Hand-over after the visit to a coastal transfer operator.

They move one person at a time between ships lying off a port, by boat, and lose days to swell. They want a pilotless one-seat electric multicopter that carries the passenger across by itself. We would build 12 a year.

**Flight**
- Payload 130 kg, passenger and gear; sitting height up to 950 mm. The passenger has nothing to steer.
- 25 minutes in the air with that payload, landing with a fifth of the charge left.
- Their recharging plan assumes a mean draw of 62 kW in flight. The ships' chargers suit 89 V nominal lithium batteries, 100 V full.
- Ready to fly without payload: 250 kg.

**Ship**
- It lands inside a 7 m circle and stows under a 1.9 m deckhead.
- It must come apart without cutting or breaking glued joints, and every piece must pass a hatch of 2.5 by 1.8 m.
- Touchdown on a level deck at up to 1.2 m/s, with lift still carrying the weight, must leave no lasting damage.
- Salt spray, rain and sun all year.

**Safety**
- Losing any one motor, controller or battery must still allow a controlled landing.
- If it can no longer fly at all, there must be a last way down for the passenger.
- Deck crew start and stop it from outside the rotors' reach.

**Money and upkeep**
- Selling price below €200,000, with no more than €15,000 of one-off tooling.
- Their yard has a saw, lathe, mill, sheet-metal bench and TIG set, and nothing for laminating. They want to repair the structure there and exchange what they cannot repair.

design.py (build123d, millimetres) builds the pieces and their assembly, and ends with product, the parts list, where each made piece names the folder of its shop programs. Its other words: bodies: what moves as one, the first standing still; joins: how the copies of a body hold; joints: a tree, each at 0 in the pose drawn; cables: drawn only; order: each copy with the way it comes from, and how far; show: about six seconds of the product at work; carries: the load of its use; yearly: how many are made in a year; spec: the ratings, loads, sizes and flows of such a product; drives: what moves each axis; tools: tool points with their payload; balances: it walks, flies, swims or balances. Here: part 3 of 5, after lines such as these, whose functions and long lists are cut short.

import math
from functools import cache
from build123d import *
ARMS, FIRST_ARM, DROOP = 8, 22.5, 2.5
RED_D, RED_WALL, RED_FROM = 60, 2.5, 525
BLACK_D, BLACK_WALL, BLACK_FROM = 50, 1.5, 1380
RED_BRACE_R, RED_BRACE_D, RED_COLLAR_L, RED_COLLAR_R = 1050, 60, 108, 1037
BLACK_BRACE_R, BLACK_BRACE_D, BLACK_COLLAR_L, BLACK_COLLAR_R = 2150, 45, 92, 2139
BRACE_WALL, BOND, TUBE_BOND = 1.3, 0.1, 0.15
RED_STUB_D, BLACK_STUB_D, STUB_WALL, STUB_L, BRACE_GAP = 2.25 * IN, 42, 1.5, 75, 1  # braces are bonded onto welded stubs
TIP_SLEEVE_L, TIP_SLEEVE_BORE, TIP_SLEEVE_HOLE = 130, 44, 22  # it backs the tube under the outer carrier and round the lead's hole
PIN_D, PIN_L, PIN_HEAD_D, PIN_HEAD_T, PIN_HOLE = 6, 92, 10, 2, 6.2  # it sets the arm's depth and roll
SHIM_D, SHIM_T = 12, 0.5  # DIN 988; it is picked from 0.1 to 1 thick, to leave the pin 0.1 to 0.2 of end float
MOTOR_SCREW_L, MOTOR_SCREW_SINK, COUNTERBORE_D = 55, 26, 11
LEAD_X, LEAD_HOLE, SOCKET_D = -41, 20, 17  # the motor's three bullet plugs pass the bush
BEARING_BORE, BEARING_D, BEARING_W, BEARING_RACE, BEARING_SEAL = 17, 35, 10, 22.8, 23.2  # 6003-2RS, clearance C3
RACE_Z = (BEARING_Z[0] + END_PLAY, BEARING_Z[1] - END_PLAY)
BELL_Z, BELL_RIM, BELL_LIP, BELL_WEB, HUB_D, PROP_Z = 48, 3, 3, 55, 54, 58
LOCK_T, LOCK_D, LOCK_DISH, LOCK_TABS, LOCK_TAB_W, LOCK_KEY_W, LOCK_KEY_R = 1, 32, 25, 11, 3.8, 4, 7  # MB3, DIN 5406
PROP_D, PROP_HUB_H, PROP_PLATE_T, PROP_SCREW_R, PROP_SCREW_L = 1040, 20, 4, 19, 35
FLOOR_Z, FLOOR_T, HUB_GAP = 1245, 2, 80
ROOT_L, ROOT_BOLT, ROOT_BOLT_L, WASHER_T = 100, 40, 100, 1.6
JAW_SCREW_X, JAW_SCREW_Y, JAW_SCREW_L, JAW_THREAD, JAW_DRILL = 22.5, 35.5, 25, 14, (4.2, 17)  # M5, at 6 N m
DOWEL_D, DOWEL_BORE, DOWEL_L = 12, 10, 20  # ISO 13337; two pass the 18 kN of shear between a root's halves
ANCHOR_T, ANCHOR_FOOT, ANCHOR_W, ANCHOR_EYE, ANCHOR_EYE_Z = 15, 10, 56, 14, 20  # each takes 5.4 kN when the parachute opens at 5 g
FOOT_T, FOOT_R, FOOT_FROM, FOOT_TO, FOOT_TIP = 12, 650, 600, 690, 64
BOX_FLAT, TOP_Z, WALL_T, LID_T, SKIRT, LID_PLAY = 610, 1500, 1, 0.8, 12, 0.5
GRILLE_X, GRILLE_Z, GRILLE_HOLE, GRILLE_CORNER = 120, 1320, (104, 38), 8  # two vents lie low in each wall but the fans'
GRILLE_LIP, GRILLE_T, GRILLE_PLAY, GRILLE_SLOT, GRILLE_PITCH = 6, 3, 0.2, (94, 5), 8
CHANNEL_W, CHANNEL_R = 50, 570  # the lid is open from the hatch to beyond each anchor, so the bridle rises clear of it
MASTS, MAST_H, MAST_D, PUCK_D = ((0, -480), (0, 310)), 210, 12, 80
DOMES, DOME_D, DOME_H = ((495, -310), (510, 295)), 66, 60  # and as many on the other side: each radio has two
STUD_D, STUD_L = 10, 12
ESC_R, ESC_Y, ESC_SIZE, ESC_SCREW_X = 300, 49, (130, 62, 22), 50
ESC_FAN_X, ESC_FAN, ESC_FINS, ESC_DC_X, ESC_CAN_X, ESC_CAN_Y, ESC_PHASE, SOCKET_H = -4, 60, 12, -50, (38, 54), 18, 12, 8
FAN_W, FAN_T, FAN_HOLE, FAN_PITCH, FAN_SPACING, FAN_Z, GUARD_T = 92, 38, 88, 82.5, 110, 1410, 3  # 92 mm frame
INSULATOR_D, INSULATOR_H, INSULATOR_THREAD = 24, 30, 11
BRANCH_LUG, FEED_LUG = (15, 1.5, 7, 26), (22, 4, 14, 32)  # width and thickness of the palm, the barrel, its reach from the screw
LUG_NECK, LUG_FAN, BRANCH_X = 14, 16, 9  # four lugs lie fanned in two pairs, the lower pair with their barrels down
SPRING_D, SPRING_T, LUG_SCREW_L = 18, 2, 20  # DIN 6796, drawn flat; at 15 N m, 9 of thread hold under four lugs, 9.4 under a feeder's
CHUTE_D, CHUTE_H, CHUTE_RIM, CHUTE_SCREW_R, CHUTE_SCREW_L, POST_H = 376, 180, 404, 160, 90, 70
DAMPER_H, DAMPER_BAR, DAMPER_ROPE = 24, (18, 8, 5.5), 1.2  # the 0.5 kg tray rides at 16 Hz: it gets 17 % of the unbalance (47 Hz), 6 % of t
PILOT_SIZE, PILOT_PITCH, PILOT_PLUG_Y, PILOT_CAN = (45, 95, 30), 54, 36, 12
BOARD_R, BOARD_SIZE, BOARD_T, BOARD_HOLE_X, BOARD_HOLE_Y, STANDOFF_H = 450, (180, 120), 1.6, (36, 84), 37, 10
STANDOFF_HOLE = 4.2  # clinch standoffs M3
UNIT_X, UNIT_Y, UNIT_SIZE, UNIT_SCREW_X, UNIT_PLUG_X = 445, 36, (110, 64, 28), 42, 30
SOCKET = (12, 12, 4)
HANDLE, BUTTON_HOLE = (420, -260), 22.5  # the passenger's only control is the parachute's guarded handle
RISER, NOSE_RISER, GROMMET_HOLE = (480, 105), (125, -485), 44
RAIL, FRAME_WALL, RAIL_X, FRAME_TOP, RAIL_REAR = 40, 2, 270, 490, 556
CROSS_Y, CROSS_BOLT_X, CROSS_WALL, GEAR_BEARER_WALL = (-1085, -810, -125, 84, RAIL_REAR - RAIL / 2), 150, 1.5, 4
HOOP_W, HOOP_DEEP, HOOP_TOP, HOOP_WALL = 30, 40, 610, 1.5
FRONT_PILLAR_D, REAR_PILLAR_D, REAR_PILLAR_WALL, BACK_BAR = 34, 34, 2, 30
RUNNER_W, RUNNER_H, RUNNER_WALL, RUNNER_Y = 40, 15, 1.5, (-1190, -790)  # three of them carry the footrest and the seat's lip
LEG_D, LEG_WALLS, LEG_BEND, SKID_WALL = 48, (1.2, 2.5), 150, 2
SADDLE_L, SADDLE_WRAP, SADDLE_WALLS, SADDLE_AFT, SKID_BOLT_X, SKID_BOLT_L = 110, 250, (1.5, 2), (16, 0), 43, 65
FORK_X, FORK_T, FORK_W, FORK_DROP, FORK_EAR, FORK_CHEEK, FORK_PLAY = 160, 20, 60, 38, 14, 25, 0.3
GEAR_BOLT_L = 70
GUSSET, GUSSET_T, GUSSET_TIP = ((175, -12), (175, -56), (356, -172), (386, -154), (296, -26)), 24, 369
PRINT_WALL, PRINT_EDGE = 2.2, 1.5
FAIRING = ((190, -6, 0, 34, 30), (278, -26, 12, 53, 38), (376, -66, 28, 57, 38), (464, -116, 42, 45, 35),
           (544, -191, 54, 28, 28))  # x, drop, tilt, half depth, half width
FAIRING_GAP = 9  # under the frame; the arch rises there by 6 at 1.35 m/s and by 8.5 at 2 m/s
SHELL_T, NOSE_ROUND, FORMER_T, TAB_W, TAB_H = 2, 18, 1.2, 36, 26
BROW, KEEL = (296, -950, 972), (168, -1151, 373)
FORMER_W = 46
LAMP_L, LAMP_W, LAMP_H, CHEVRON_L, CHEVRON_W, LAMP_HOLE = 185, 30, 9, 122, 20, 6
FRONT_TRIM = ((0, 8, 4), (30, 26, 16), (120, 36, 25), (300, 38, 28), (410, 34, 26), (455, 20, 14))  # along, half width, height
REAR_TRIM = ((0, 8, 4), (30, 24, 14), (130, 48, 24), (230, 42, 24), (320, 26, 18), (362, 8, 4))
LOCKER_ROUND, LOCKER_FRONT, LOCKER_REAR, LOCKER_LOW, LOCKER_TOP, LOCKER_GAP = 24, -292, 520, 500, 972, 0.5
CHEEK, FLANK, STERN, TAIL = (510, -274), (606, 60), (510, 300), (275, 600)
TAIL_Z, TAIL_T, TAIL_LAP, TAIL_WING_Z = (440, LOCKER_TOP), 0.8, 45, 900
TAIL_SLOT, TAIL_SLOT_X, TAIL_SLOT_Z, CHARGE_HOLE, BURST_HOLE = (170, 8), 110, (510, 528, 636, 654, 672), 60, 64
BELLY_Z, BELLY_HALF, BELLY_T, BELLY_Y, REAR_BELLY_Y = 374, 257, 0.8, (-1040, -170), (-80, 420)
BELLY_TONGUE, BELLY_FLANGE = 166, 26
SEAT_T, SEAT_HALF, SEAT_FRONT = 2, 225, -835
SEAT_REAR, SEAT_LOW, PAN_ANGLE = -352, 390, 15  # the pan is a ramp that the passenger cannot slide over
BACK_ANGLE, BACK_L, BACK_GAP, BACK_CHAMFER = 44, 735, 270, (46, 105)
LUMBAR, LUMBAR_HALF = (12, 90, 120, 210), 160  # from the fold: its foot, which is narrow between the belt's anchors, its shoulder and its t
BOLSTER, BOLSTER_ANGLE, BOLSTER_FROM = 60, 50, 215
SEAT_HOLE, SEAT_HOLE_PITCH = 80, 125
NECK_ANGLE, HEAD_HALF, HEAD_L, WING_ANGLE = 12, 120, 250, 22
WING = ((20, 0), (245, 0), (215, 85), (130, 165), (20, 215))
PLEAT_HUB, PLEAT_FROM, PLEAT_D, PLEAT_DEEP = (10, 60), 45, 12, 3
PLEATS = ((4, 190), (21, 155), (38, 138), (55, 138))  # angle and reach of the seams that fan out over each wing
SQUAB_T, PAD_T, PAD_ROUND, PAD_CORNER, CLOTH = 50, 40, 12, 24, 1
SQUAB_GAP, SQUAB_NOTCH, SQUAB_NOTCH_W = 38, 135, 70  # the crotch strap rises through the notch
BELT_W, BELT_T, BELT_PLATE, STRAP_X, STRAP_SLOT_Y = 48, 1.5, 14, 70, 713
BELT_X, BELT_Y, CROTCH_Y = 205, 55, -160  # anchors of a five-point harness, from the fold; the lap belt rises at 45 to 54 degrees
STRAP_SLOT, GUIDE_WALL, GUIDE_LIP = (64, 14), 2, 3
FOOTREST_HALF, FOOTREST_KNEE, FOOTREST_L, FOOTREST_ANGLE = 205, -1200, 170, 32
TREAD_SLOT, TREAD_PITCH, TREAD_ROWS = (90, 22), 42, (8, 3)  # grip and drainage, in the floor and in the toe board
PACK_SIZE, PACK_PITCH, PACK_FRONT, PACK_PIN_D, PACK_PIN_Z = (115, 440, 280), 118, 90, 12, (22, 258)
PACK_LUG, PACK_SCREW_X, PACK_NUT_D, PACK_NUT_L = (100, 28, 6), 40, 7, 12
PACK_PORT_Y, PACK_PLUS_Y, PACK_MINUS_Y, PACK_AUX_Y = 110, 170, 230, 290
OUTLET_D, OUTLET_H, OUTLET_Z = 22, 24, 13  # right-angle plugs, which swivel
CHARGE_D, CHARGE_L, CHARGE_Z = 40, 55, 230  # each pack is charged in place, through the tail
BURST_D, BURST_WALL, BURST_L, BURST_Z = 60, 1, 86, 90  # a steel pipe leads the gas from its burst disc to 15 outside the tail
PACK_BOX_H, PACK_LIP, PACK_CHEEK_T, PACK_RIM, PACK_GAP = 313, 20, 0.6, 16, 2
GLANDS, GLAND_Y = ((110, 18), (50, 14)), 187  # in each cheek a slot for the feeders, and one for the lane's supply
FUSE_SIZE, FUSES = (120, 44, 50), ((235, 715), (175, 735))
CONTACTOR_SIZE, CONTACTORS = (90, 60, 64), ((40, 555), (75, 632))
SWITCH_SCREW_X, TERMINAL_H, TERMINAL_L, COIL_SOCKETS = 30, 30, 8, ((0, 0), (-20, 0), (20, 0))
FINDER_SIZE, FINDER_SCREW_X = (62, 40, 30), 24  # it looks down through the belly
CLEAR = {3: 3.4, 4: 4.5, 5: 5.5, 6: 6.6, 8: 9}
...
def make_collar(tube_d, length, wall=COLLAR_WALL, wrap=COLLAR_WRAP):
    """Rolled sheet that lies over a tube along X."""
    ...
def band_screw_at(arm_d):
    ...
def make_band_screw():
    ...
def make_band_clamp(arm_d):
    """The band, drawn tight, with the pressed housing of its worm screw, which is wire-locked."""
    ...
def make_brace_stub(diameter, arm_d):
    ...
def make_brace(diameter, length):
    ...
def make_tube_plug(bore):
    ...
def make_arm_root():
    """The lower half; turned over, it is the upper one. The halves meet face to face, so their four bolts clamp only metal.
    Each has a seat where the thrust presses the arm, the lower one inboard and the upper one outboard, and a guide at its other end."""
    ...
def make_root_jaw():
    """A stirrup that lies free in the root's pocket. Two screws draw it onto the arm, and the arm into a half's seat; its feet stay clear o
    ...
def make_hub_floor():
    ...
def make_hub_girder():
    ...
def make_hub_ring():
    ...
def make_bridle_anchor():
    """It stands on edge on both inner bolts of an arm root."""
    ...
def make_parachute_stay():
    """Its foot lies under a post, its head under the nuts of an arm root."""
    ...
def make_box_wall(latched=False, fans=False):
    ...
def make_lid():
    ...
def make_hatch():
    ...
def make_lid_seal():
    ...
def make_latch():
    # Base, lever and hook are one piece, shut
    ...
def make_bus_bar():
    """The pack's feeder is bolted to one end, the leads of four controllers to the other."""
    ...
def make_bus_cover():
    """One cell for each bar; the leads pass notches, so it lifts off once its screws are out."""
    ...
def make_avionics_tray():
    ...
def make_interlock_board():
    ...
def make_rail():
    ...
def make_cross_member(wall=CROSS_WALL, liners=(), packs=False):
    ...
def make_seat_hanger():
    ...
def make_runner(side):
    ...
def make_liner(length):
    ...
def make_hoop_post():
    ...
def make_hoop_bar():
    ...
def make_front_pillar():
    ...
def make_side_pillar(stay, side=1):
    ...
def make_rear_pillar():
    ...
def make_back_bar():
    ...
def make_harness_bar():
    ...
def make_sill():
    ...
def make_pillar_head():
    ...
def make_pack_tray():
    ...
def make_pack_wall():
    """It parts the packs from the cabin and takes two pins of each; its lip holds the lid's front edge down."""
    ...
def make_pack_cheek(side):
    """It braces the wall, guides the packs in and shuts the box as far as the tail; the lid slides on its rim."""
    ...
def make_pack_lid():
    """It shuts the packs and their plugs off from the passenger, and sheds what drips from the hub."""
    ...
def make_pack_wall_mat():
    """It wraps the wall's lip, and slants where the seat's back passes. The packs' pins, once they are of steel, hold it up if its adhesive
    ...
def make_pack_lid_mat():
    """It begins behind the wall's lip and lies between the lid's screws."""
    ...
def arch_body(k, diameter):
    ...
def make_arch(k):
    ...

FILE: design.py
@cache
def make_saddle(k):
    """The foot of a leg: the skid slides in, and two bolts draw the saddle's open sides onto it."""
    with BuildPart() as saddle:
        add(make_collar(BLACK_D, SADDLE_L, SADDLE_WALLS[k], SADDLE_WRAP))
        drill(SKID_BOLTS[4 * k:4 * k + 2], CLEAR[6], 2 * BLACK_D, SADDLES[2 * k])
    return saddle.part


@cache
def make_skid():
    with BuildPart() as skid:
        tube(BLACK_D, SKID_WALL, 0, SKID_L)
        drill(SKID_BOLTS[:2] + SKID_BOLTS[4:6], CLEAR[6], 2 * BLACK_D, line_at(SKID_LINE))
    return skid.part


@cache
def make_gear_fork():
    """The arch bears in the crown; the bolt crosses it at its neutral axis and is only nipped up."""
    gap = LEG_D + 2 * FORK_PLAY
    with BuildPart() as fork:
        with BuildSketch():
            with Locations((0, -FORK_EAR)):
                RectangleRounded(FORK_W, FORK_EAR + FORK_DROP + FORK_CHEEK, 3, align=(Align.CENTER, Align.MIN))
            with Locations((0, FORK_DROP)):
                Rectangle(RAIL + 2 * FORK_PLAY, RAIL, align=(Align.CENTER, Align.MIN), mode=Mode.SUBTRACT)
            with Locations((0, LEG_D / 2 - gap)):
                SlotOverall(2 * gap, gap, rotation=90, mode=Mode.SUBTRACT)
        extrude(amount=FORK_T)
        drill(GEAR_BOLTS[:1], CLEAR[8], 2 * FORK_W, FORKS[0])
    return fork.part


@cache
def make_leg_gusset():
    with BuildPart() as gusset:
        panel(Pos(0, 0, -GUSSET_T / 2), GUSSET, GUSSET_T)
        chamfer(gusset.edges().filter_by(Plane.XY).sort_by(SortBy.LENGTH)[-2:], 6)
        add(arch_body(0, LEG_D + 2 * BOND), mode=Mode.SUBTRACT)
        split(bisect_by=Plane.YZ.offset(GUSSET_TIP), keep=Keep.BOTTOM)
        split(bisect_by=Plane.XZ.offset(-GUSSET[2][1] - PRINT_EDGE), keep=Keep.BOTTOM)
    return gusset.part


@cache
def fairing_body(inset):
    with BuildPart() as body:
        for k, (x, drop, tilt, deep, wide) in enumerate(FAIRING):
            plane = Plane((x, drop, 0), x_dir=(-sin(tilt), -cos(tilt), 0), z_dir=(cos(tilt), -sin(tilt), 0))
            with BuildSketch(plane.offset(4 * inset * ((k == 0) - (k == len(FAIRING) - 1)))):
                Ellipse(deep - inset, wide - inset)
        loft()
        fillet(body.faces().filter_by(GeomType.PLANE).edges(), PRINT_EDGE)
        split(bisect_by=Plane.XZ.offset(FAIRING_GAP + inset - FORK_DROP))
    return body.part


@cache
def make_leg_fairing(side):
    with BuildPart() as fairing:
        add(fairing_body(0))
        add(fairing_body(PRINT_WALL), mode=Mode.SUBTRACT)
        add(arch_body(1, LEG_D + 2 * BOND), mode=Mode.SUBTRACT)
        split(bisect_by=Plane.XY.offset(BOND))
        if side < 0:
            mirror(about=Plane.YZ, mode=Mode.REPLACE)
    return fairing.part


# The shells
@cache
def nose_body(inset):
    with BuildPart() as body:
        with Locations((0, 300, -40)):
            Box(900, 1000, 700, align=BOTTOM)
        for plane in NOSE_FACETS.values():
            split(bisect_by=local(NOSE_AT, plane).offset(-NOSE_ROUND), keep=Keep.BOTTOM)
        offset(amount=NOSE_ROUND - inset, kind=Kind.ARC)
    return body.part


@cache
def make_nose():
    with BuildPart() as nose:
        add(nose_body(0))
        add(nose_body(SHELL_T), mode=Mode.SUBTRACT)
        split(bisect_by=Plane.XY)
        drill(NOSE_SCREWS, CLEAR[4], 5, NOSE_AT)
        drill(LAMPS + CHEVRONS, LAMP_HOLE, 5, NOSE_AT)
    return nose.part


def former(facets, tabs, corner):
    """A flat that fills a shell's rim, with tabs that the shell is screwed to."""
    with BuildSketch() as outline:
        Rectangle(3000, 3000)
        for plane in facets:
            with Locations(tab_edge(plane, Vector())[0]):
                Rectangle(6000, 3000, align=(Align.CENTER, Align.MIN), mode=Mode.SUBTRACT)
        fillet(outline.vertices(), corner)
    extrude(outline.sketch, FORMER_T)
    for edge, angle in tabs:
        flange(edge, TAB_W, angle, FORMER_T, TAB_H)
        drill([tab_seat(edge, angle)], CLINCH_HOLE, 5)


@cache
def make_nose_former():
    with BuildPart() as ring:
        former(NOSE_RIM, NOSE_TABS, 24)
        with BuildSketch():
            with Locations((0, FORMER_W)):
                RectangleRounded(2 * (HOOP_X - HOOP_W + 1), HOOP_TOP - HOOP_W - FORMER_W + 1, 30,
                                 align=(Align.CENTER, Align.MIN))  # its edge lies behind the hoop
        extrude(amount=FORMER_T, mode=Mode.SUBTRACT)
        drill(FORMER_SCREWS, CLEAR[4], 3, NOSE_AT)
    return ring.part


@cache
def locker_body(inset):
    with BuildPart(mode=Mode.PRIVATE) as scoop:
        Box(3000, 3000, 3000)
        for plane in SCOOP_FACETS:
            split(bisect_by=local(LOCKER_AT, plane).offset(-LOCKER_ROUND))
    with BuildPart() as body:
        with Locations((100, 250, -20)):
            Box(1400, 1000, 500, align=BOTTOM)
        for plane in LOCKER_FACETS.values():
            split(bisect_by=local(LOCKER_AT, plane).offset(-LOCKER_ROUND), keep=Keep.BOTTOM)
        add(scoop.part, mode=Mode.SUBTRACT)
        offset(amount=LOCKER_ROUND - inset, kind=Kind.ARC)
    return body.part

@cache
def make_locker(side):
    with BuildPart() as locker:
        add(locker_body(0))
        add(locker_body(SHELL_T), mode=Mode.SUBTRACT)
        split(bisect_by=Plane.XY.offset(LOCKER_GAP))
        drill(LOCKER_SEATS, CLEAR[4], 5, LOCKER_AT)
        if side < 0:
            mirror(about=Plane.YZ, mode=Mode.REPLACE)
    return locker.part


@cache
def make_bulkhead(side):
    with BuildPart() as bulkhead:
        former(LOCKER_RIM, LOCKER_TABS, 30)
        drill(BULKHEAD_SEATS, CLEAR[4], 3, LOCKER_AT)
        drill(SWITCH_SEATS, CLEAR[5], 3, LOCKER_AT)
        drill(SIDE_GROMMETS, GROMMET_HOLE, 3, LOCKER_AT)
        if side < 0:
            mirror(about=Plane.YZ, mode=Mode.REPLACE)
    return bulkhead.part


@cache
def trim_body(rows, slant, inset):
    with BuildPart() as body:
        for k, (along, half, height) in enumerate(rows):
            along += 2 * inset * ((k == 0) - (k == len(rows) - 1))
            with BuildSketch(Plane(Rot(0, 0, slant) * Pos(along, 0, 0) * Plane.YZ.location)):
                Ellipse(half - inset, height - inset)
        loft()
        if not inset:
            fillet(body.faces().filter_by(GeomType.PLANE).edges(), PRINT_EDGE)
    return body.part


@cache
def make_trim(rows, slant, side):
    with BuildPart() as trim:
        add(trim_body(rows, slant, 0))
        add(trim_body(rows, slant, PRINT_WALL), mode=Mode.SUBTRACT)
        split(bisect_by=Plane.XY)
        if side < 0:
            mirror(about=Plane.YZ, mode=Mode.REPLACE)
    return trim.part


@cache
def make_tail():
    height = TAIL_Z[1] - TAIL_Z[0]
    half = TAIL[0] + TAIL_T * tan(TAIL_ANGLE / 2) - setback(TAIL_ANGLE, TAIL_T)
    low, high = ((on_side(0, z).X - TAIL[0]) / cos(TAIL_ANGLE) + TAIL_LAP for z in (LOCKER_LOW, TAIL_WING_Z))
    with BuildPart() as tail:
        panel(Pos(), ((0, 0), (half, 0), (half, height), (0, height)), TAIL_T)
        wing = bend(edge_of(Pos(), (half, height), (half, 0)), height, TAIL_ANGLE, TAIL_T)
        panel(wing, ((0, 0), (height, 0), (height, low - TAIL_LAP), (height - 100, low + 40), (TAIL_Z[1] - TAIL_WING_Z, high + 10), (0, high - 10)),
              TAIL_T, (3, 4, 5), 15)
        drill(LOCKER_SEATS[:2], CLEAR[4], 3, TAIL_AT)
        drill(BUTTONS[:1], BUTTON_HOLE, 3, TAIL_AT)
        with BuildSketch():
            with Locations(*((TAIL_SLOT_X, z - TAIL_Z[0]) for z in TAIL_SLOT_Z)):
                SlotOverall(*TAIL_SLOT)  # air for the packs
            for diameter, z in ((CHARGE_HOLE, CHARGE_Z), (BURST_HOLE, BURST_Z)):
                with Locations(*((pack.position.X, pack.position.Z + z - TAIL_Z[0]) for pack in PACKS[:2])):
                    Circle(diameter / 2)
        extrude(amount=TAIL_T, mode=Mode.SUBTRACT)
        mirror(about=Plane.YZ)
    return tail.part


@cache
def make_belly(rear):
    first, last = REAR_BELLY_Y if rear else BELLY_Y
    length, half, side, tongue = last - first, BELLY_HALF - 2 * BELLY_T, FRAME_UNDER - BELLY_Z - 4 * BELLY_T, KEEL[1] + 4 - first
    front = [(0, 0)] if rear else [(0, tongue), (BELLY_TONGUE, tongue), (BELLY_TONGUE, 0)]
    with BuildPart() as belly:
        panel(Pos(), (*front, (half, 0), (half, length), (0, length)), BELLY_T)
        wall = bend(edge_of(Pos(), (half, length), (half, 0)), length, 90, BELLY_T)
        panel(wall, ((0, 0), (length, 0), (length, side), (0, side)), BELLY_T)
        flange(wall * Pos(0, side, 0), length, -90, BELLY_T, BELLY_FLANGE)
        drill(BELLY_SEATS[3:] if rear else BELLY_SEATS[:3], CLEAR[4], 3, BELLIES[rear])
        if not rear:
            drill(FINDER_SCREWS[:1], CLEAR[4], 3, BELLIES[0])
        mirror(about=Plane.YZ)
        if not rear:
            drill([FINDER_AT], 30, 3, BELLIES[0])
    return belly.part


# The seat
@cache
def make_seat_shell():
    bolster = BACK_L - BOLSTER_FROM - 30
    with BuildPart() as shell:
        panel(Pos(), ((0, -PAN_L), (-SEAT_HALF, -PAN_L), (-SEAT_HALF, 0), (0, 0)), SEAT_T)
        lip = bend(edge_of(Pos(), (0, -PAN_L), (-SEAT_HALF, -PAN_L)), SEAT_HALF, -PAN_ANGLE, SEAT_T)
        reach = (SEAT_AT * lip).position.Y - SEAT_FRONT
        panel(lip, ((0, 0), (SEAT_HALF, 0), (SEAT_HALF, reach), (0, reach)), SEAT_T, (2,), PAD_CORNER)
        bend(Pos(-SEAT_HALF, 0, 0), SEAT_HALF, FOLD, SEAT_T)
        panel(BACK, ((0, 0), (-SEAT_HALF, 0), (-SEAT_HALF, BACK_L), (0, BACK_L)), SEAT_T, (2,), 20)
        side = bend(edge_of(BACK, (-SEAT_HALF, BOLSTER_FROM), (-SEAT_HALF, BACK_L)), bolster, BOLSTER_ANGLE, SEAT_T)
        panel(side, ((0, 0), (bolster, 0), (bolster - 40, BOLSTER), (110, BOLSTER)), SEAT_T, (2, 3), 40)
        bend(BACK * Pos(-HEAD_HALF, BACK_L, 0), HEAD_HALF, NECK_ANGLE, SEAT_T)
        panel(HEAD, ((0, 0), (-HEAD_HALF, 0), (-HEAD_HALF, HEAD_L), (0, HEAD_L)), SEAT_T)
        bend(edge_of(HEAD, (-HEAD_HALF, WING[0][0]), (-HEAD_HALF, HEAD_L)), WING[1][0] - WING[0][0], WING_ANGLE, SEAT_T)
        panel(WING_AT, WING, SEAT_T, (2, 3, 4), PAD_CORNER)
        mirror(about=Plane.YZ)
        drill(SEAT_BOLTS + BELT_BOLTS + BACK_BOLTS, CLEAR[8], 5, SEAT_AT)
        with BuildSketch(Plane(BACK)), Locations(*((s * STRAP_X, STRAP_SLOT_Y) for s in SIDES)):
            SlotOverall(*STRAP_SLOT)
        extrude(amount=SEAT_T, mode=Mode.SUBTRACT)
        back = BACK_BOLTS[0] * Pos(-STRAP_X, 0, 0)
        drill([CROTCH_AT * Pos(s * SEAT_HOLE_PITCH, -k * SEAT_HOLE_PITCH, 0) for s in SIDES for k in (0.75, 1.65)], SEAT_HOLE, 3, SEAT_AT)
        drill([back * Pos(k * SEAT_HOLE_PITCH, row * SEAT_HOLE_PITCH, 0) for row in (1, -1, -2.7) for k in (-1, 0, 1)], SEAT_HOLE, 3, SEAT_AT)
    return shell.part


@cache
def pad_outline(name, grow=0):
    with BuildSketch() as outline:
        Polygon(*PAD_OUTLINES[name], align=None)
        fillet(outline.vertices(), PAD_CORNER)
        if grow:
            offset(amount=grow)
    return outline.sketch


def pleats(name):
    """Each seam of a pad: its middle, x along it, and its length."""
    sides = {"Right wing": [1], "Left wing": [-1]}.get(name, [])
    return [(across(side, Pos(*PLEAT_HUB, PAD_T + PLEAT_D / 2 - PLEAT_DEEP) * Rot(0, 0, angle) * Pos((PLEAT_FROM + reach) / 2, 0, 0)), reach - PLEAT_FROM)
            for side in sides for angle, reach in PLEATS]


@cache
def make_pad(name, grow=0):
    with BuildPart() as pad:
        extrude(pad_outline(name, grow), (SQUAB_T if name == "Seat" else PAD_T) + grow, dir=Z)
        fillet(pad.edges().group_by(Axis.Z)[-1], PAD_ROUND + grow)
        for place, length in pleats(name):
            with BuildSketch(Plane(place)):
                SlotCenterToCenter(length, PLEAT_D - 2 * grow)
                split(bisect_by=Plane.XZ)
            revolve(axis=Axis(place.position, way(place, X)), mode=Mode.SUBTRACT)
    return pad.part


@cache
def make_cover(name):
    with BuildPart() as cover:
        add(make_pad(name, CLOTH))
        add(make_pad(name), mode=Mode.SUBTRACT)
    return cover.part


@cache
def make_footrest():
    length = SEAT_FRONT - 4 - FOOTREST_KNEE
    with BuildPart() as rest:
        panel(Pos(), ((-FOOTREST_HALF, 0), (FOOTREST_HALF, 0), (FOOTREST_HALF, length), (-FOOTREST_HALF, length)), SEAT_T, (2, 3), 10)
        toe = bend(edge_of(Pos(), (FOOTREST_HALF, 0), (-FOOTREST_HALF, 0)), 2 * FOOTREST_HALF, FOOTREST_ANGLE, SEAT_T)
        panel(toe, ((0, 0), (2 * FOOTREST_HALF, 0), (2 * FOOTREST_HALF - 55, FOOTREST_L), (55, FOOTREST_L)), SEAT_T, (2, 3), 25)
        for tread, rows in zip((Pos(0, length / 2, 0), toe * Pos(FOOTREST_HALF, FOOTREST_L / 2, 0)), TREAD_ROWS):
            with BuildSketch(Plane(tread)), GridLocations(CROSS_BOLT_X, TREAD_PITCH, 2, rows):
                SlotOverall(*TREAD_SLOT)
            extrude(amount=SEAT_T, mode=Mode.SUBTRACT)
        drill(FOOTREST_SEATS, CLEAR[4], 5, FOOTREST_AT)
    return rest.part


@cache
def make_lap_belt():
    """It lies buckled over the foot of the lumbar pad."""
    top, edge, inner, outer = PAD_T + CLOTH, LUMBAR_HALF + 2, BELT_X - BELT_PLATE, BELT_X + BELT_PLATE
    with BuildPart() as belt:
        with BuildSketch(Plane.XZ):
            Polygon((0, top), (edge, top), (inner - 1, 0), (outer, 0), (outer, BELT_T), (inner, BELT_T), (edge + 1, top + BELT_T), (0, top + BELT_T),
                    align=None)
        extrude(amount=BELT_W / 2, both=True)
        with Locations((BELT_X, 0, 0)):
            Hole(CLEAR[8] / 2, 5)
        mirror(about=Plane.YZ)
        with Locations((0, 0, top + BELT_T)):
            Cylinder(BELT_W / 2 + 4, 14, align=BOTTOM)
    return belt.part


def webbing(*corners):
    """A strap through corners (y, z); its end plate lies at the origin."""
    with BuildSketch(Plane.YZ) as section:
        with BuildLine():
            Polyline(*corners)
            offset(amount=BELT_T, side=Side.LEFT, kind=Kind.INTERSECTION)
        make_face()
    extrude(section.sketch, BELT_W / 2, both=True)
    Hole(CLEAR[8] / 2, 5)


@cache
def make_crotch_strap():
    """It lies unbuckled on the pad."""
    rise, top = -CROTCH_Y - SQUAB_NOTCH - 6, SQUAB_T + CLOTH
    with BuildPart() as strap:
        webbing((-BELT_PLATE, 0), (rise, 0), (rise, top), (-CROTCH_Y - SQUAB_GAP - PAD_ROUND, top))
    return strap.part


@cache
def make_shoulder_strap():
    """It runs straight from the harness bar through its guide, and lies taken in and unbuckled on the pad."""
    back, top = STRAPS[0].inverse() * SEAT_AT * BACK, SEAT_T + PAD_T + CLOTH
    end, shoulder = (tuple(at(back, 0, y, top))[1:] for y in (BACK_GAP + 30, BACK_L - 34))
    guide = (STRAPS[0].inverse() * GUIDES[0]).position.Y - STRAP_SLOT[1] / 2 - GUIDE_LIP
    with BuildPart() as strap:
        webbing(end, shoulder, (guide, 0), (BACK_BAR / 2, 0))
    return strap.part


@cache
def make_slot_grommet(slot, sheet):
    with BuildPart() as grommet:
        for grow, half, mode in ((GUIDE_LIP, sheet / 2 + 1.5, Mode.ADD), (GUIDE_LIP, sheet / 2, Mode.SUBTRACT), (0, sheet / 2, Mode.ADD),
                                 (-GUIDE_WALL, sheet + 2, Mode.SUBTRACT)):
            with BuildSketch():
                SlotOverall(*(size + 2 * grow for size in slot))
            extrude(amount=half, both=True, mode=mode)
    return grommet.part


# Bought units
def socket(x, y, height):
    """A keyed socket, flush with a unit's top."""
    with Locations((x, y, height)):
        Box(*SOCKET[:2], 8, align=TOP)
        Box(SOCKET[0] - 3, SOCKET[1] - 3, SOCKET[2], align=TOP, mode=Mode.SUBTRACT)


@cache
def make_unit(size, holes=(), thread=4, fins=0, terminals=False, sockets=()):
    """A cased unit that is screwed on from below."""
    length, width, height = size
    with BuildPart() as unit:
        with BuildSketch():
            RectangleRounded(length, width, 4)
        extrude(amount=height)
        if fins:
            with Locations((0, 0, height)), GridLocations(1, width / (fins + 1), 1, fins):
                Box(length, width / (fins + 1) / 2, 16, mode=Mode.SUBTRACT)
        if terminals:
            with Locations((0, 0, TERMINAL_H)):
                Cylinder(8, length + 2 * TERMINAL_L, rotation=(0, 90, 0))
        if holes:
            with Locations(*((x, 0) for x in holes)):
                Hole(thread / 2, 9)
        for x, y in sockets:
            socket(x, y, height)
    return unit.part


@cache
def make_controller():
    """Fins and a fan in the middle; the supply and both CAN lines plug in from above, the motor at the outer end."""
    length, _, height = ESC_SIZE
    with BuildPart() as controller:
        add(make_unit(ESC_SIZE, (-ESC_SCREW_X, ESC_SCREW_X)))
        with Locations((ESC_FAN_X, 0, height)):
            with GridLocations(1, (ESC_FAN - 3) / 7, 1, 8):
                Box(ESC_FAN, 3, ESC_FINS, align=BOTTOM)
            with Locations((0, 0, ESC_FINS)):
                Box(ESC_FAN, ESC_FAN, 10, align=BOTTOM)
                Cylinder(ESC_FAN / 2 - 2, 10, align=BOTTOM, mode=Mode.SUBTRACT)
                Cylinder(ESC_FAN / 4, 9, align=BOTTOM)
        with Locations((ESC_DC_X, 0, height)):
            Box(16, 30, SOCKET_H, align=BOTTOM)
        with Locations(*((x, s * ESC_CAN_Y, height) for x in ESC_CAN_X for s in SIDES)):
            Box(*SOCKET[:2], SOCKET_H, align=BOTTOM)
        with Locations(Pos(length / 2, 0, ESC_PHASE) * Rot(0, 90, 0)):
            Cylinder(SOCKET_D / 2, SOCKET_H, align=BOTTOM)
    return controller.part


@cache
def make_fan():
    """Frame and impeller are one piece"""
    with BuildPart() as fan:
        with BuildSketch():
            RectangleRounded(FAN_W, FAN_W, 4)
            Circle(FAN_HOLE / 2, mode=Mode.SUBTRACT)
            Circle(FAN_HOLE / 4)
            with PolarLocations(0, 2, 45, 180):
                Rectangle(FAN_W, 3)
        extrude(amount=FAN_T)
        with Locations(*FAN_HOLES):
            Hole(2, 11)
    return fan.part


@cache
def make_fan_guard():
    """Its louvres shed rain; the filter mat behind them is left off"""
    with BuildPart() as guard:
        with BuildSketch():
            RectangleRounded(FAN_W + 4, FAN_W + 4, 5)
            with Locations(*FAN_HOLES):
                Circle(CLEAR[4] / 2, mode=Mode.SUBTRACT)
        extrude(amount=GUARD_T)
        Cylinder(FAN_W / 2, 3 * GUARD_T, align=BOTTOM)
        with BuildSketch():
            Circle(FAN_HOLE / 2)
            with GridLocations(1, 10, 1, 8):
                Rectangle(FAN_W, 2, mode=Mode.SUBTRACT)
        extrude(amount=3 * GUARD_T, mode=Mode.SUBTRACT)
    return guard.part


@cache
def make_grille():
    """The insect mesh behind its slots is left off"""
    with BuildPart() as grille:
        for grow, depth in ((GRILLE_LIP, GRILLE_T), (-GRILLE_PLAY, -2 * WALL_T)):
            with BuildSketch():
                RectangleRounded(*(size + 2 * grow for size in GRILLE_HOLE), GRILLE_CORNER + grow)
            extrude(amount=depth)
        chamfer(grille.edges().group_by(Axis.Z)[-1], GRILLE_T / 2)
        with BuildSketch(), GridLocations(1, GRILLE_PITCH, 1, 4):
            SlotOverall(*GRILLE_SLOT)
        extrude(amount=GRILLE_T, both=True, mode=Mode.SUBTRACT)
    return grille.part


@cache
def make_insulator():
    with BuildPart() as insulator:
        with BuildSketch():
            RegularPolygon(INSULATOR_D / 2, 6)
        extrude(amount=INSULATOR_H)
        with Locations((0, 0, 0), (0, 0, INSULATOR_H)):
            Hole(4, INSULATOR_THREAD)
    return insulator.part


@cache
def make_lug(width, t, barrel, reach):
    """A tube lug for M8, crimped on its lead; the barrel points along Y."""
    with BuildPart() as lug:
        with BuildSketch():
            Circle(width / 2)
            Polygon((-width / 2, 0), (width / 2, 0), (barrel / 3, LUG_NECK + 1), (-barrel / 3, LUG_NECK + 1), align=None)
            Circle(4.2, mode=Mode.SUBTRACT)
        extrude(amount=t)
        with Locations(Pos(0, LUG_NECK, barrel / 2 + 0.1) * Rot(-90, 0, 0)):
            Cylinder(barrel / 2, reach - LUG_NECK, align=BOTTOM)
    return lug.part


@cache
def make_pack():
    width, length, height = PACK_SIZE
    with BuildPart() as pack:
        Box(width, length, height, align=(Align.CENTER, Align.MIN, Align.MIN))
        fillet(pack.edges().filter_by(Axis.Y), 6)
        chamfer(pack.edges().filter_by(Axis.X).group_by(Axis.Y)[0].sort_by(Axis.Z)[0], 3)
        with Locations(*(Pos(0, 0, z) * Rot(90, 0, 0) for z in PACK_PIN_Z)):
            Cone(PACK_PIN_D / 2, PACK_PIN_D / 2 - 1, 14, align=BOTTOM)
        with Locations((0, length + PACK_LUG[1] / 2, 0)):
            Box(*PACK_LUG, align=BOTTOM)
            with GridLocations(2 * PACK_SCREW_X, 1, 2, 1):
                Hole(CLEAR[5] / 2, 10)
        for diameter, proud, z in ((CHARGE_D, CHARGE_L, CHARGE_Z), (BURST_D, BURST_L, BURST_Z)):
            with Locations(Pos(0, length, z) * Rot(-90, 0, 0)):
                Cylinder(diameter / 2, proud, align=BOTTOM)
        with Locations(Pos(0, length + BURST_L, BURST_Z) * Rot(-90, 0, 0)):
            Hole(BURST_D / 2 - BURST_WALL, BURST_L)
        with Locations((0, length - 60, height)):
            Box(16, 100, 30, align=BOTTOM)
            Box(16, 80, 22, align=BOTTOM, mode=Mode.SUBTRACT)
        with Locations(*((0, y, height) for y in (PACK_AUX_Y, PACK_PLUS_Y, PACK_MINUS_Y, PACK_PORT_Y))):
            Cylinder(OUTLET_D / 2, OUTLET_H, align=BOTTOM)
    return pack.part


@cache
def make_parachute():
    """Its rim carries the lid's edge, and is notched where the bridle leaves."""
    with BuildPart() as canister:
        with BuildSketch(Plane.XY.offset(CHUTE_H)):
            Circle(CHUTE_RIM / 2)
            with PolarLocations(CHUTE_RIM / 2, len(ANCHORS), FIRST_ARM + SECTOR):
                Rectangle(CHANNEL_W, CHANNEL_W, mode=Mode.SUBTRACT)
        extrude(amount=-2)
        Cylinder(CHUTE_D / 2, CHUTE_H, align=BOTTOM)
        with Locations(*CHUTE_HOLES):
            Hole(4, 18)
    return canister.part


@cache
def make_mast():
    with BuildPart() as mast:
        turned((0, -STUD_L), (STUD_D, -STUD_L), (STUD_D, 0), (36, 0), (36, 5), (20, 10), (20, 32), (MAST_D, 36), (MAST_D, MAST_H - 26), (30, MAST_H - 20),
               (PUCK_D, MAST_H - 16), (PUCK_D, MAST_H - 6), (PUCK_D - 22, MAST_H), (0, MAST_H))
    return mast.part


@cache
def make_dome():
    with BuildPart() as dome:
        turned((0, -STUD_L), (STUD_D, -STUD_L), (STUD_D, 0), (44, 0), (44, 5), (30, 10), (30, DOME_H - 32), (DOME_D, DOME_H - 26),
               (DOME_D, DOME_H), (0, DOME_H))
        fillet(dome.edges().group_by(Axis.Z)[-1], 20)
    return dome.part


@cache
def make_button(kind):
    """For a 22 mm hole. The mushroom lies inside a shroud, the handle between two guards."""
    with BuildPart() as button:
        turned((0, -38), (22, -38), (22, 0), (29, 0), (29, 4), (20, 6), (0, 6))
        if kind == "stop":
            turned((0, 6), (16, 6), (16, 16), (40, 18), (40, 24), (26, 30), (0, 30))
            turned((22, 0), (56, 0), (64, 32), (60, 32), (52, 2), (22, 2))
        elif kind == "key":
            with Locations((0, 0, 6)):
                Box(20, 2.5, 24, align=BOTTOM)
        else:
            Cylinder(5, 32, align=BOTTOM)
            with Locations((0, 0, 32)):
                Cylinder(7, 70, rotation=(90, 0, 0))
            Box(24, 88, 2, align=BOTTOM)
            with GridLocations(1, 86, 1, 2):
                Box(24, 2, 42, align=BOTTOM)
    return button.part


@cache
def make_damper():
    """Two bars, joined by loops of wire rope."""
    with BuildPart() as damper:
        with Locations((0, 0, 0), (0, 0, DAMPER_H - DAMPER_BAR[2])):
            Box(*DAMPER_BAR, align=BOTTOM)
        with Locations(*(Pos(s * DAMPER_BAR[0] / 3, 0, DAMPER_H / 2) * Rot(0, 90, 0) for s in SIDES)):
            Torus((DAMPER_H - DAMPER_BAR[2]) / 2, DAMPER_ROPE / 2)
        Hole(2)
    return damper.part


@cache
def make_grommet(sheet):
    bore, lip = GROMMET_HOLE - 6, GROMMET_HOLE + 6
    with BuildPart() as grommet:
        turned((bore, -3), (lip, -3), (lip, -sheet / 2), (GROMMET_HOLE, -sheet / 2), (GROMMET_HOLE, sheet / 2), (lip, sheet / 2), (lip, 3), (bore, 3))
    return grommet.part


@cache
def make_lamp(length, width):
    with BuildPart() as lamp:
        with BuildSketch():
            SlotOverall(length, width)
        extrude(amount=LAMP_H)
        fillet(lamp.edges().group_by(Axis.Z)[-1], 4)
    return lamp.part


@cache
def make_screw(kind, d, length):
    head, height, key = {"cap": {5: (8.5, 5, 4), 6: (10, 6, 5), 8: (13, 8, 6)},
                         "button": {3: (5.7, 1.65, 2), 4: (7.6, 2.2, 2.5), 5: (9.5, 2.75, 3), 6: (10.5, 3.3, 4), 8: (14, 4.4, 5)},
                         "tapping": {4.2: (8, 3.5, 2.5)}}[kind][d]
    crown, point = {"cap": (0.9, 0.15), "button": (0.55, 0.15), "tapping": (0.65, 0.8)}[kind]
    with BuildPart() as screw:
        turned((0, -length), (d * (1 - point), -length), (d, d * point * (1 if kind == "tapping" else 0.5) - length), (d, 0), (head, 0),
               (head, height * {"cap": 0.9, "button": 0.25, "tapping": 0.58}[kind]), (head * crown, height), (0, height))
        with BuildSketch(Plane.XY.offset(height)):
            RegularPolygon(key / 2, 6, major_radius=False)
        extrude(amount=-height * 0.55, mode=Mode.SUBTRACT)
    return screw.part


@cache
def make_nut(d, flats, height, collar=0):
    with BuildPart() as nut:
        with BuildSketch():
            RegularPolygon(flats / 2, 6, major_radius=False)
        extrude(amount=height)
        if collar:
            Cylinder(flats * 0.46, height + collar, align=BOTTOM)
        Hole(d / 2)
    return nut.part


@cache
def make_clinch_nut():
    with BuildPart() as nut:
        turned((4, -0.9), (CLINCH_HOLE, -0.9), (CLINCH_HOLE, 0), (CLINCH_D, 0), (CLINCH_D, 2), (4, 2))
    return nut.part


ALONG_X = Rot(0, 90, 0)
ARM_PLUGS = [arm * Pos(BLACK_TO, 0, 0) * ALONG_X for arm in ARM_AT]
SKID_PLUGS = [line_at(line, s) * end for line, length in ((SKID_LINE, SKID_L), (SILL_LINE, SILL_L)) for s in SIDES
              for end in (Rot(0, -90, 0), Pos(length, 0, 0) * ALONG_X)]
BULKHEAD_SCREWS, SWITCH_SCREWS, BELLY_SCREWS = ([across(s, seat) for s in SIDES for seat in seats] for seats in (BULKHEAD_SEATS, SWITCH_SEATS, BELLY_SEATS))
RIVET_NUTS = behind(BELLY_SCREWS, BELLY_T) + behind(FORMER_SCREWS + BULKHEAD_SCREWS, FORMER_T) + behind(FOOTREST_SEATS, SEAT_T)
WALL_NUTS = behind(WALL_SCREWS, FLOOR_T + WALL_T) + behind(LATCH_SCREWS, 2 + WALL_T)
TAB_NUTS = behind(NOSE_SCREWS + [across(s, seat) for s in SIDES for seat in LOCKER_SEATS], SHELL_T + FORMER_T)
PANEL_NUTS = behind(BUTTONS, TAIL_T) + behind([HANDLE_AT], FLOOR_T)
BAND_SCREWS = [[band * band_screw_at(arm_d) for band in bands] for bands, arm_d in ((RED_BANDS, RED_D), (BLACK_BANDS, BLACK_D))]
HALF_TURN = Rot(0, 0, 180)

if __name__ == "__main__":
    m4x6, m4x8, m4x12 = (make_screw("button", 4, length) for length in (6, 8, 12))
    nut_8 = make_nut(8, 13, 6.8, 2.4)
    assembly = Compound(children=[
        ARCHES[0] * make_arch(0),  # Front arch-1
        ARCHES[1] * make_arch(1),  # Rear arch-1
        *[place * make_saddle(0) for place in SADDLES[:2]],  # Front saddle
        *[place * make_saddle(1) for place in SADDLES[2:]],  # Rear saddle
        *[line_at(SKID_LINE, s) * make_skid() for s in SIDES],  # Skid
        *[place * make_screw("button", 6, SKID_BOLT_L) for place in SKID_BOLTS],  # Skid bolt
        *[place * make_nut(6, 10, 5.2, 1.8) for place in SKID_NUTS],  # Skid nut
        *[place * make_tube_plug(BLACK_D - 2 * SKID_WALL) for place in SKID_PLUGS],  # Skid plug
        *[ARCHES[0] * Rot(0, turn, 0) * make_leg_gusset() for turn in (0, 180)],  # Leg gusset
        *[ARCHES[1] * Rot(0, turn, 0) * make_leg_fairing(1) for turn in (0, 180)],  # Left leg fairing
        *[ARCHES[1] * Rot(0, turn, 0) * make_leg_fairing(-1) for turn in (0, 180)],  # Right leg fairing
        *[place * make_gear_fork() for place in FORKS],  # Gear fork
        *[place * make_screw("cap", 8, GEAR_BOLT_L) for place in GEAR_BOLTS],  # Gear bolt
        *[place * nut_8 for place in behind(GEAR_BOLTS, FORK_W)],  # Gear nut
        *[line_at(RAIL_LINE) * Pos(0, (s - 1) * RAIL_X, 0) * make_rail() for s in SIDES],  # Rail
        Pos(0, CROSS_Y[1], FRAME_MID) * make_cross_member(liners=(-CROSS_BOLT_X, CROSS_BOLT_X)),  # Seat bearer-1
        *[place * make_seat_hanger() for place in HANGERS],  # Seat hanger
        CROTCH_BEARER_AT * make_cross_member(liners=(0,)),  # Pan bearer-1
        BELT_BEARER_AT * make_cross_member(liners=(-BELT_X, BELT_X)),  # Belt bearer-1
        Pos(0, CROSS_Y[0], FRAME_MID) * make_cross_member(),  # Cross member-1
        Pos(0, CROSS_Y[2], FRAME_MID) * make_cross_member(GEAR_BEARER_WALL),  # Gear bearer-1
        *[Pos(0, y, FRAME_MID) * turn * make_cross_member(packs=True) for y, turn in ((CROSS_Y[4], Pos()), (CROSS_Y[3], HALF_TURN))],  # Pack bearer
        *[place * make_runner(True) for place in RUNNERS[:2]],  # Side runner
        RUNNERS[2] * make_runner(False),  # Middle runner-1
        *[line_at(POST_LINE) * Pos(0, (s - 1) * RAIL_X, 0) * make_hoop_post() for s in SIDES],  # Hoop post
        line_at(HOOP_LINE) * make_hoop_bar(),  # Hoop bar-1

        *[Pos((s - 1) * FRONT_LINE[0].X, 0, 0) * line_at(FRONT_LINE) * make_front_pillar() for s in SIDES],  # Front pillar
        *[place * line_at(MIDDLE_LINE) * make_side_pillar(False) for place in (Pos(), Pos(0, 2 * MIDDLE_LINE[0].Y, 0) * HALF_TURN)],  # Side pillar
        line_at(STAY_LINE) * make_side_pillar(True),  # Left stay-1
        line_at(STAY_LINE, -1) * make_side_pillar(True, -1),  # Right stay-1
        *[line_at(REAR_LINE, s) * make_rear_pillar() for s in SIDES],  # Rear pillar
        line_at(BAR_LINE) * make_back_bar(),  # Back bar-1
        HARNESS_AT * make_harness_bar(),  # Harness bar-1
        *[place * ALONG_X * make_liner(RAIL) for place in BELT_LINERS],  # Belt liner
        *[place * ALONG_X * make_liner(RAIL + RUNNER_H) for place in SEAT_LINERS],  # Seat liner
        *[place * ALONG_X * make_liner(BACK_BAR) for place in BACK_LINERS + STRAPS],  # Back liner
        *[line_at(SILL_LINE, s) * make_sill() for s in SIDES],  # Sill
        *[spoke * Pos(FOOT_R, 0, FOOT_Z) * make_pillar_head() for spoke in SPOKES],  # Pillar head
        *[place * make_ring(4, RIVET_NUT_D, RIVET_NUT_L) for place in RIVET_NUTS],  # Rivet nut
        PACK_TRAY_AT * make_pack_tray(),  # Pack tray-1
        PACK_WALL_AT * make_pack_wall(),  # Pack wall-1
        PACK_WALL_AT * make_pack_wall_mat(),  # Pack wall mat-1
        PACK_CHEEK_AT * make_pack_cheek(1),  # Left pack cheek-1
        across(-1, PACK_CHEEK_AT) * make_pack_cheek(-1),  # Right pack cheek-1
        *[place * make_ring(4, RIVET_NUT_D, RIVET_NUT_L) for place in CHEEK_NUTS],  # Cheek nut
        *[across(s, GLANDS_AT[0]) * make_slot_grommet(GLANDS[0], PACK_CHEEK_T) for s in SIDES],  # Feeder grommet
        *[across(s, GLANDS_AT[1]) * make_slot_grommet(GLANDS[1], PACK_CHEEK_T) for s in SIDES],  # Cheek grommet
        *[place * make_ring(5, PACK_NUT_D, PACK_NUT_L) for place in PACK_NUTS + TRAY_NUTS],  # Pack nut
        *[place * make_screw("button", 5, 12) for place in TRAY_SCREWS],  # Tray screw
        *[place * make_pack() for place in PACKS],  # Battery pack
        *[place * make_screw("cap", 5, 20) for place in PACK_SCREWS],  # Pack screw
        PACK_LID_AT * make_pack_lid(),  # Pack lid-1
        PACK_LID_AT * make_pack_lid_mat(),  # Pack lid mat-1
        *[place * m4x6 for place in PACK_LID_SCREWS],  # Pack lid screw
        FOOTREST_AT * make_footrest(),  # Footrest-1
        *[place * m4x12 for place in FOOTREST_SEATS],  # Footrest screw
        SEAT_AT * make_seat_shell(),  # Seat shell-1
        *[place * make_screw("button", 8, 70) for place in SEAT_BOLTS],  # Seat bolt
        *[place * nut_8 for place in behind(SEAT_BOLTS, SEAT_T + RUNNER_H + RAIL)],  # Seat nut
        *[place * make_screw("button", 8, 45) for place in BACK_BOLTS + STRAP_BOLTS],  # Back bolt
        *[place * nut_8 for place in behind(BACK_LINERS + STRAPS, BACK_BAR)],  # Back nut
        PADS["Seat"] * make_pad("Seat"),  # Seat pad-1
        PADS["Seat"] * make_cover("Seat"),  # Seat cover-1
        PADS["Lumbar"] * make_pad("Lumbar"),  # Lumbar pad-1
        PADS["Lumbar"] * make_cover("Lumbar"),  # Lumbar cover-1
        PADS["Back"] * make_pad("Back"),  # Back pad-1
        PADS["Back"] * make_cover("Back"),  # Back cover-1
        PADS["Head"] * make_pad("Head"),  # Head pad-1
        PADS["Head"] * make_cover("Head"),  # Head cover-1
        PADS["Left wing"] * make_pad("Left wing"),  # Left wing pad-1
        PADS["Left wing"] * make_cover("Left wing"),  # Left wing cover-1
        PADS["Right wing"] * make_pad("Right wing"),  # Right wing pad-1
        PADS["Right wing"] * make_cover("Right wing"),  # Right wing cover-1
        BELT_AT * make_lap_belt(),  # Lap belt-1
        CROTCH_AT * make_crotch_strap(),  # Crotch strap-1
        *[place * make_screw("button", 8, 55) for place in BELT_BOLTS],  # Belt bolt
        *[place * nut_8 for place in BELT_NUTS],  # Belt nut
        *[place * make_slot_grommet(STRAP_SLOT, SEAT_T) for place in GUIDES],  # Strap guide
        *[place * make_shoulder_strap() for place in STRAPS],  # Shoulder strap
        BELLIES[0] * make_belly(False),  # Belly-1
        BELLIES[1] * make_belly(True),  # Rear belly-1
        *[place * m4x12 for place in BELLY_SCREWS],  # Belly screw
        FINDER_AT * make_unit(FINDER_SIZE, (-FINDER_SCREW_X, FINDER_SCREW_X), sockets=((0, 0),)),  # Range finder-1
        *[place * m4x8 for place in FINDER_SCREWS],  # Finder screw
        NOSE_AT * make_nose_former(),  # Nose former-1
        *[place * m4x12 for place in FORMER_SCREWS],  # Former screw
        NOSE_AT * make_nose(),  # Nose-1
        *[place * m4x8 for place in NOSE_SCREWS],  # Nose screw
        *[place * make_lamp(LAMP_L, LAMP_W) for place in LAMPS],  # Nose lamp
        *[place * make_lamp(CHEVRON_L, CHEVRON_W) for place in CHEVRONS],  # Chevron lamp
        FRONT_TRIM_AT * make_trim(FRONT_TRIM, FRONT_TRIM_SLANT, 1),  # Left nose trim-1
        across(-1, FRONT_TRIM_AT) * make_trim(FRONT_TRIM, FRONT_TRIM_SLANT, -1),  # Right nose trim-1
        LOCKER_AT * make_bulkhead(1),  # Left bulkhead-1
        across(-1, LOCKER_AT) * make_bulkhead(-1),  # Right bulkhead-1
        *[place * m4x12 for place in BULKHEAD_SCREWS],  # Bulkhead screw
        *[across(s, place) * make_unit(FUSE_SIZE, (-SWITCH_SCREW_X, SWITCH_SCREW_X), 5, terminals=True) for s in SIDES for place in FUSE_AT],  # Pack fuse
        *[across(s, place) * make_unit(CONTACTOR_SIZE, (-SWITCH_SCREW_X, SWITCH_SCREW_X), 5, terminals=True, sockets=COIL_SOCKETS)
          for s in SIDES for place in CONTACTOR_AT],  # Contactor
        *[place * make_screw("button", 5, 8) for place in SWITCH_SCREWS],  # Switchgear screw
        *[across(s, place) * make_grommet(FORMER_T) for s in SIDES for place in SIDE_GROMMETS],  # Bulkhead grommet
        LOCKER_AT * make_locker(1),  # Left locker-1
        across(-1, LOCKER_AT) * make_locker(-1),  # Right locker-1
        REAR_TRIM_AT * make_trim(REAR_TRIM, 0, 1),  # Left locker trim-1
        across(-1, REAR_TRIM_AT) * make_trim(REAR_TRIM, 0, -1),  # Right locker trim-1
        TAIL_AT * make_tail(),  # Tail-1
        *[place * m4x8 for place in LOCKER_SCREWS],  # Locker screw
        *[place * make_clinch_nut() for place in TAB_NUTS],  # Tab nut
        FLOOR_AT * make_hub_floor(),  # Hub floor-1
        *[place * make_grommet(FLOOR_T) for place in FLOOR_GROMMETS],  # Floor grommet
        *[place * make_controller() for place in ESCS],  # Motor controller
        *[place * m4x8 for place in ESC_SCREWS],  # Controller screw
        *[place * make_insulator() for place in INSULATORS],  # Bus insulator
        *[place * make_screw("button", 8, 10) for place in INSULATOR_SCREWS],  # Insulator screw
        *[place * make_bus_bar() for place in BARS],  # Bus bar
        *[place * make_lug(*FEED_LUG) for place in FEED_LUGS],  # Feeder lug
        *[place * make_lug(*BRANCH_LUG) for place in BRANCH_LUGS],  # Branch lug
        *[place * make_ring(8.4, 16, WASHER_T) for place in LUG_WASHERS],  # Lug washer
        *[place * make_ring(8.4, SPRING_D, SPRING_T) for place in LUG_SPRINGS],  # Lug spring washer
        *[place * make_screw("button", 8, LUG_SCREW_L) for place in LUG_SCREWS],  # Lug screw
        *[place * make_bus_cover() for place in COVERS],  # Bus cover
        *[place * make_screw("tapping", TAPPING_D, TAPPING_L) for place in COVER_SCREWS],  # Cover screw
        BUTTONS[0] * make_button("stop"),  # Stop button-1
        BUTTONS[1] * make_button("key"),  # Arming key switch-1
        HANDLE_AT * make_button("handle"),  # Parachute handle-1
        *[place * make_nut(22, 27, 4) for place in PANEL_NUTS],  # Panel nut
        *[half * make_arm_root() for half in ROOT_HALVES],  # Arm root
        *[half * JAW_AT * make_root_jaw() for half in ROOT_HALVES],  # Root jaw
        *[place * make_screw("cap", 5, JAW_SCREW_L) for place in JAW_SCREWS],  # Jaw screw
        *[place * make_ring(DOWEL_BORE, DOWEL_D, DOWEL_L, 0.3) for place in DOWELS],  # Root dowel
        *[sector * line_at(GIRDER_LINE) * make_hub_girder() for sector in SECTORS],  # Hub girder
        FLANGE_AT * make_hub_ring(),  # Hub ring-1
        *[place * make_parachute_stay() for place in TIES],  # Parachute stay
        *[place * make_bridle_anchor() for place in ANCHORS],  # Bridle anchor
        *[place * make_screw("cap", 8, ROOT_BOLT_L + ANCHOR_FOOT) for place in ROOT_BOLTS],  # Root bolt
        *[place * nut_8 for place in ROOT_NUTS],  # Root nut
        *[place * make_screw("cap", 8, ROOT_BOLT_L) for place in HEAD_BOLTS],  # Pillar bolt
        *[place * make_ring(8.4, 16, WASHER_T) for place in HEAD_WASHERS],  # Pillar washer
        CHUTE_AT * make_parachute(),  # Parachute-1
        *[CHUTE_AT * Pos(spot) * ALONG_X * make_liner(POST_H) for spot in CHUTE_HOLES],  # Parachute post
        *[place * make_screw("button", 8, CHUTE_SCREW_L) for place in CHUTE_SCREWS],  # Parachute screw
        *[place * make_damper() for place in DAMPERS],  # Damper
        TRAY_AT * make_avionics_tray(),  # Avionics tray-1
        *[place * m4x6 for place in DAMPER_SCREWS],  # Damper screw
        *[place * make_unit(PILOT_SIZE, sockets=PILOT_SOCKETS) for place in PILOTS],  # Autopilot
        *[place * make_ring(3, STANDOFF_HOLE, STANDOFF_H) for place in STANDOFFS],  # Standoff
        *[place * make_interlock_board() for place in BOARDS],  # Interlock board
        *[place * make_screw("button", 3, 6) for place in BOARD_SCREWS],  # Board screw
        *[place * make_unit(UNIT_SIZE, (-UNIT_SCREW_X, UNIT_SCREW_X), sockets=RADIO_SOCKETS) for place in RADIOS],  # Radio
        *[place * make_unit(UNIT_SIZE, (-UNIT_SCREW_X, UNIT_SCREW_X), fins=5, sockets=UNIT_SOCKETS) for place in CONVERTERS],  # Converter
        *[place * m4x8 for place in UNIT_SCREWS],  # Unit screw
        *[WALLS[k] * make_box_wall(True) for k in LATCHED],  # Side wall
        WALLS[6] * make_box_wall(),  # End wall-1
        WALLS[2] * make_box_wall(fans=True),  # Fan wall-1
        *[place * make_fan() for place in FANS],  # Box fan
        *[place * make_fan_guard() for place in GUARDS],  # Fan guard
        *[place * m4x12 for place in FAN_SCREWS],  # Fan screw
        *[place * make_grille() for place in GRILLES],  # Vent grille
        *[place * m4x6 for place in WALL_SCREWS],  # Wall screw
        *[place * make_clinch_nut() for place in WALL_NUTS],  # Wall nut
        LID_AT * make_lid(),  # Lid-1
        LID_AT * Pos(0, 0, LID_T) * make_lid_seal(),  # Lid seal-1
        Pos(0, 0, TOP_Z) * make_hatch(),  # Parachute hatch-1
        *[place * make_mast() for place in AERIALS[:2]],  # Satellite antenna
        *[place * make_dome() for place in AERIALS[2:]],  # Radio antenna
        *[place * Pos(0, 0, -LID_T) * FLIP * make_nut(STUD_D, 16, 5) for place in AERIALS],  # Antenna nut
        *[place * make_latch() for place in LATCHES],  # Lid latch
        *[place * m4x6 for place in LATCH_SCREWS],  # Latch screw
        *[arm * make_inner_arm() for arm in ARM_AT],  # Inner arm
        *[arm * make_outer_arm() for arm in ARM_AT],  # Outer arm
        *[place * make_tip_sleeve() for place in TIP_SLEEVES],  # Tip sleeve
        *[place * make_tube_plug(TIP_SLEEVE_BORE) for place in ARM_PLUGS],  # Arm plug
        *[arm * Pos(x, 0, 0) * ALONG_X * make_arm_sleeve() for arm in ARM_AT for x in SLEEVE_X],  # Arm sleeve
        *[arm * Pos(RED_FROM, 0, 0) * ALONG_X * make_root_sleeve() for arm in ARM_AT],  # Root sleeve
        *[place * make_arm_pin() for place in PINS],  # Arm pin
        *[place * make_ring(PIN_D, SHIM_D, SHIM_T) for place in SHIMS],  # Pin shim
        *[place * make_pin_clip() for place in CLIPS],  # Pin clip
        *[place * make_collar(RED_D, RED_COLLAR_L) for place in RED_COLLARS],  # Inner collar
        *[place * make_collar(BLACK_D, BLACK_COLLAR_L) for place in BLACK_COLLARS],  # Outer collar
        *[place * make_band_clamp(RED_D) for place in RED_BANDS],  # Inner band clamp
        *[place * make_band_clamp(BLACK_D) for place in BLACK_BANDS],  # Outer band clamp
        *[place * make_band_screw() for place in BAND_SCREWS[0]],  # Inner band screw
        *[place * make_band_screw() for place in BAND_SCREWS[1]],  # Outer band screw
        *[brace_at(k, RED_BRACE_R) * make_brace(RED_BRACE_D, RED_BRACE_L) for k in range(0, ARMS, 2)],  # Inner brace
        *[brace_at(k, BLACK_BRACE_R) * make_brace(BLACK_BRACE_D, BLACK_BRACE_L) for k in range(1, ARMS, 2)],  # Outer brace
        *[brace_at(k, RED_BRACE_R) * turn * Pos(RED_SPAN / 2, 0, 0) * make_brace_stub(RED_STUB_D, RED_D)
          for k in range(0, ARMS, 2) for turn in (HALF_TURN, Pos())],  # Inner stub
        *[brace_at(k, BLACK_BRACE_R) * turn * Pos(BLACK_SPAN / 2, 0, 0) * make_brace_stub(BLACK_STUB_D, BLACK_D)
          for k in range(1, ARMS, 2) for turn in (HALF_TURN, Pos())],  # Outer stub
        *[head * turn * make_carrier(RED_D) for head in HEADS[:ARMS] for turn in (Pos(), FLIP)],  # Inner carrier
        *[head * turn * make_carrier(BLACK_D) for head in HEADS[ARMS:] for turn in (Pos(), FLIP)],  # Outer carrier
        *[place * make_screw("cap", 6, MOTOR_SCREW_L) for place in MOTOR_SCREWS],  # Motor screw
        *[drive * Pos(LEAD_X, 0, 0) * make_lead_bush() for drive in DRIVES],  # Lead bush
        *[drive * make_motor_base() for drive in DRIVES],  # Motor base
        *[drive * make_stator() for drive in DRIVES],  # Stator
        *[place * make_ring(BEARING_SEAL, BEARING_D, BEARING_W, 0.3) for place in BEARINGS],  # Bearing outer ring
        *[place * make_ring(BEARING_BORE, BEARING_RACE, BEARING_W, 0.3) for place in RACES],  # Bearing inner ring
        *[place * Pos(0, 0, BEARING_W) * make_bearing_spacer() for place in RACES[::2]],  # Bearing spacer
        *[rotor * make_rotor_shaft() for rotor in ROTORS],  # Rotor shaft
        *[rotor * Pos(0, 0, RACE_Z[0]) * make_lock_washer() for rotor in ROTORS],  # Lock washer
        *[rotor * Pos(0, 0, RACE_Z[0] - LOCK_T) * make_shaft_nut() for rotor in ROTORS],  # Shaft nut
        *[rotor * make_bell() for rotor in ROTORS],  # Bell
        *[rotor * make_magnet_ring() for rotor in ROTORS],  # Magnet ring
        *[place * make_propeller(1) for place, hand in zip(PROPS, HANDS) if hand > 0],  # Anticlockwise propeller
        *[place * make_propeller(-1) for place, hand in zip(PROPS, HANDS) if hand < 0],  # Clockwise propeller
        *[rotor * Pos(0, 0, PROP_Z + PROP_HUB_H) * make_propeller_plate() for rotor in ROTORS],  # Propeller plate
        *[place * make_screw("cap", 5, PROP_SCREW_L) for place in PROP_SCREWS],  # Propeller screw
    ])

def copies(name, count, first=0):
    return [f"{name}-{k + 1}" for k in range(first, first + count)]


def made(material, finish, *names, folder=None):
    return {name: {"folder": (folder or name).lower().replace(" ", "_"), "material": material, "finish": finish} for name in names}


def bought(what, *names, **more):
    return {name: {"bought": what, **more} for name in names}


def tapped(d, pitch, depth, *spots):
    return [{"male": False, "d": d, "pitch": pitch, "from": [x, y, z], "to": [x, y, z + depth]} for x, y, z in spots]


def stud(d, pitch, length):
    return [{"male": True, "d": d, "pitch": pitch, "from": [0, 0, 0], "to": [0, 0, -length]}]


def feet(d, pitch, x):
    return tapped(d, pitch, 9, (-x, 0, 0), (x, 0, 0))


ALLOY, SHEET, SKID_ALLOY = "aluminium 6061-T6", "aluminium 5052-H32", "aluminium 7075-T6"
GEAR_STEEL, FIRE_STEEL = "alloy steel 42CrMo4", "stainless steel 304"
RED, BLACK, CHARCOAL, GREY = "#cf1f2e paint", "#1d1d20 paint", "#404047 paint", "#858185"
MOTOR = "frameless outrunner kit 140 x 36, 100 V, 55 rpm/V, 16 N m rated, 30 N m and 175 A peak"
CARBON = "roll-wrapped carbon tube {} x {}, with a glass ply inside and out, cut to length"
BAND = "worm-drive band clamp DIN 3017, 12 wide, {} to {}"
PIECES = {
    **made(ALLOY, RED, "Inner stub", "Inner carrier"),
    **made(GEAR_STEEL, RED, "Front arch", "Rear arch"),
    **made(GEAR_STEEL, BLACK, "Front saddle", "Rear saddle"),
    **made(SKID_ALLOY, BLACK, "Skid"),
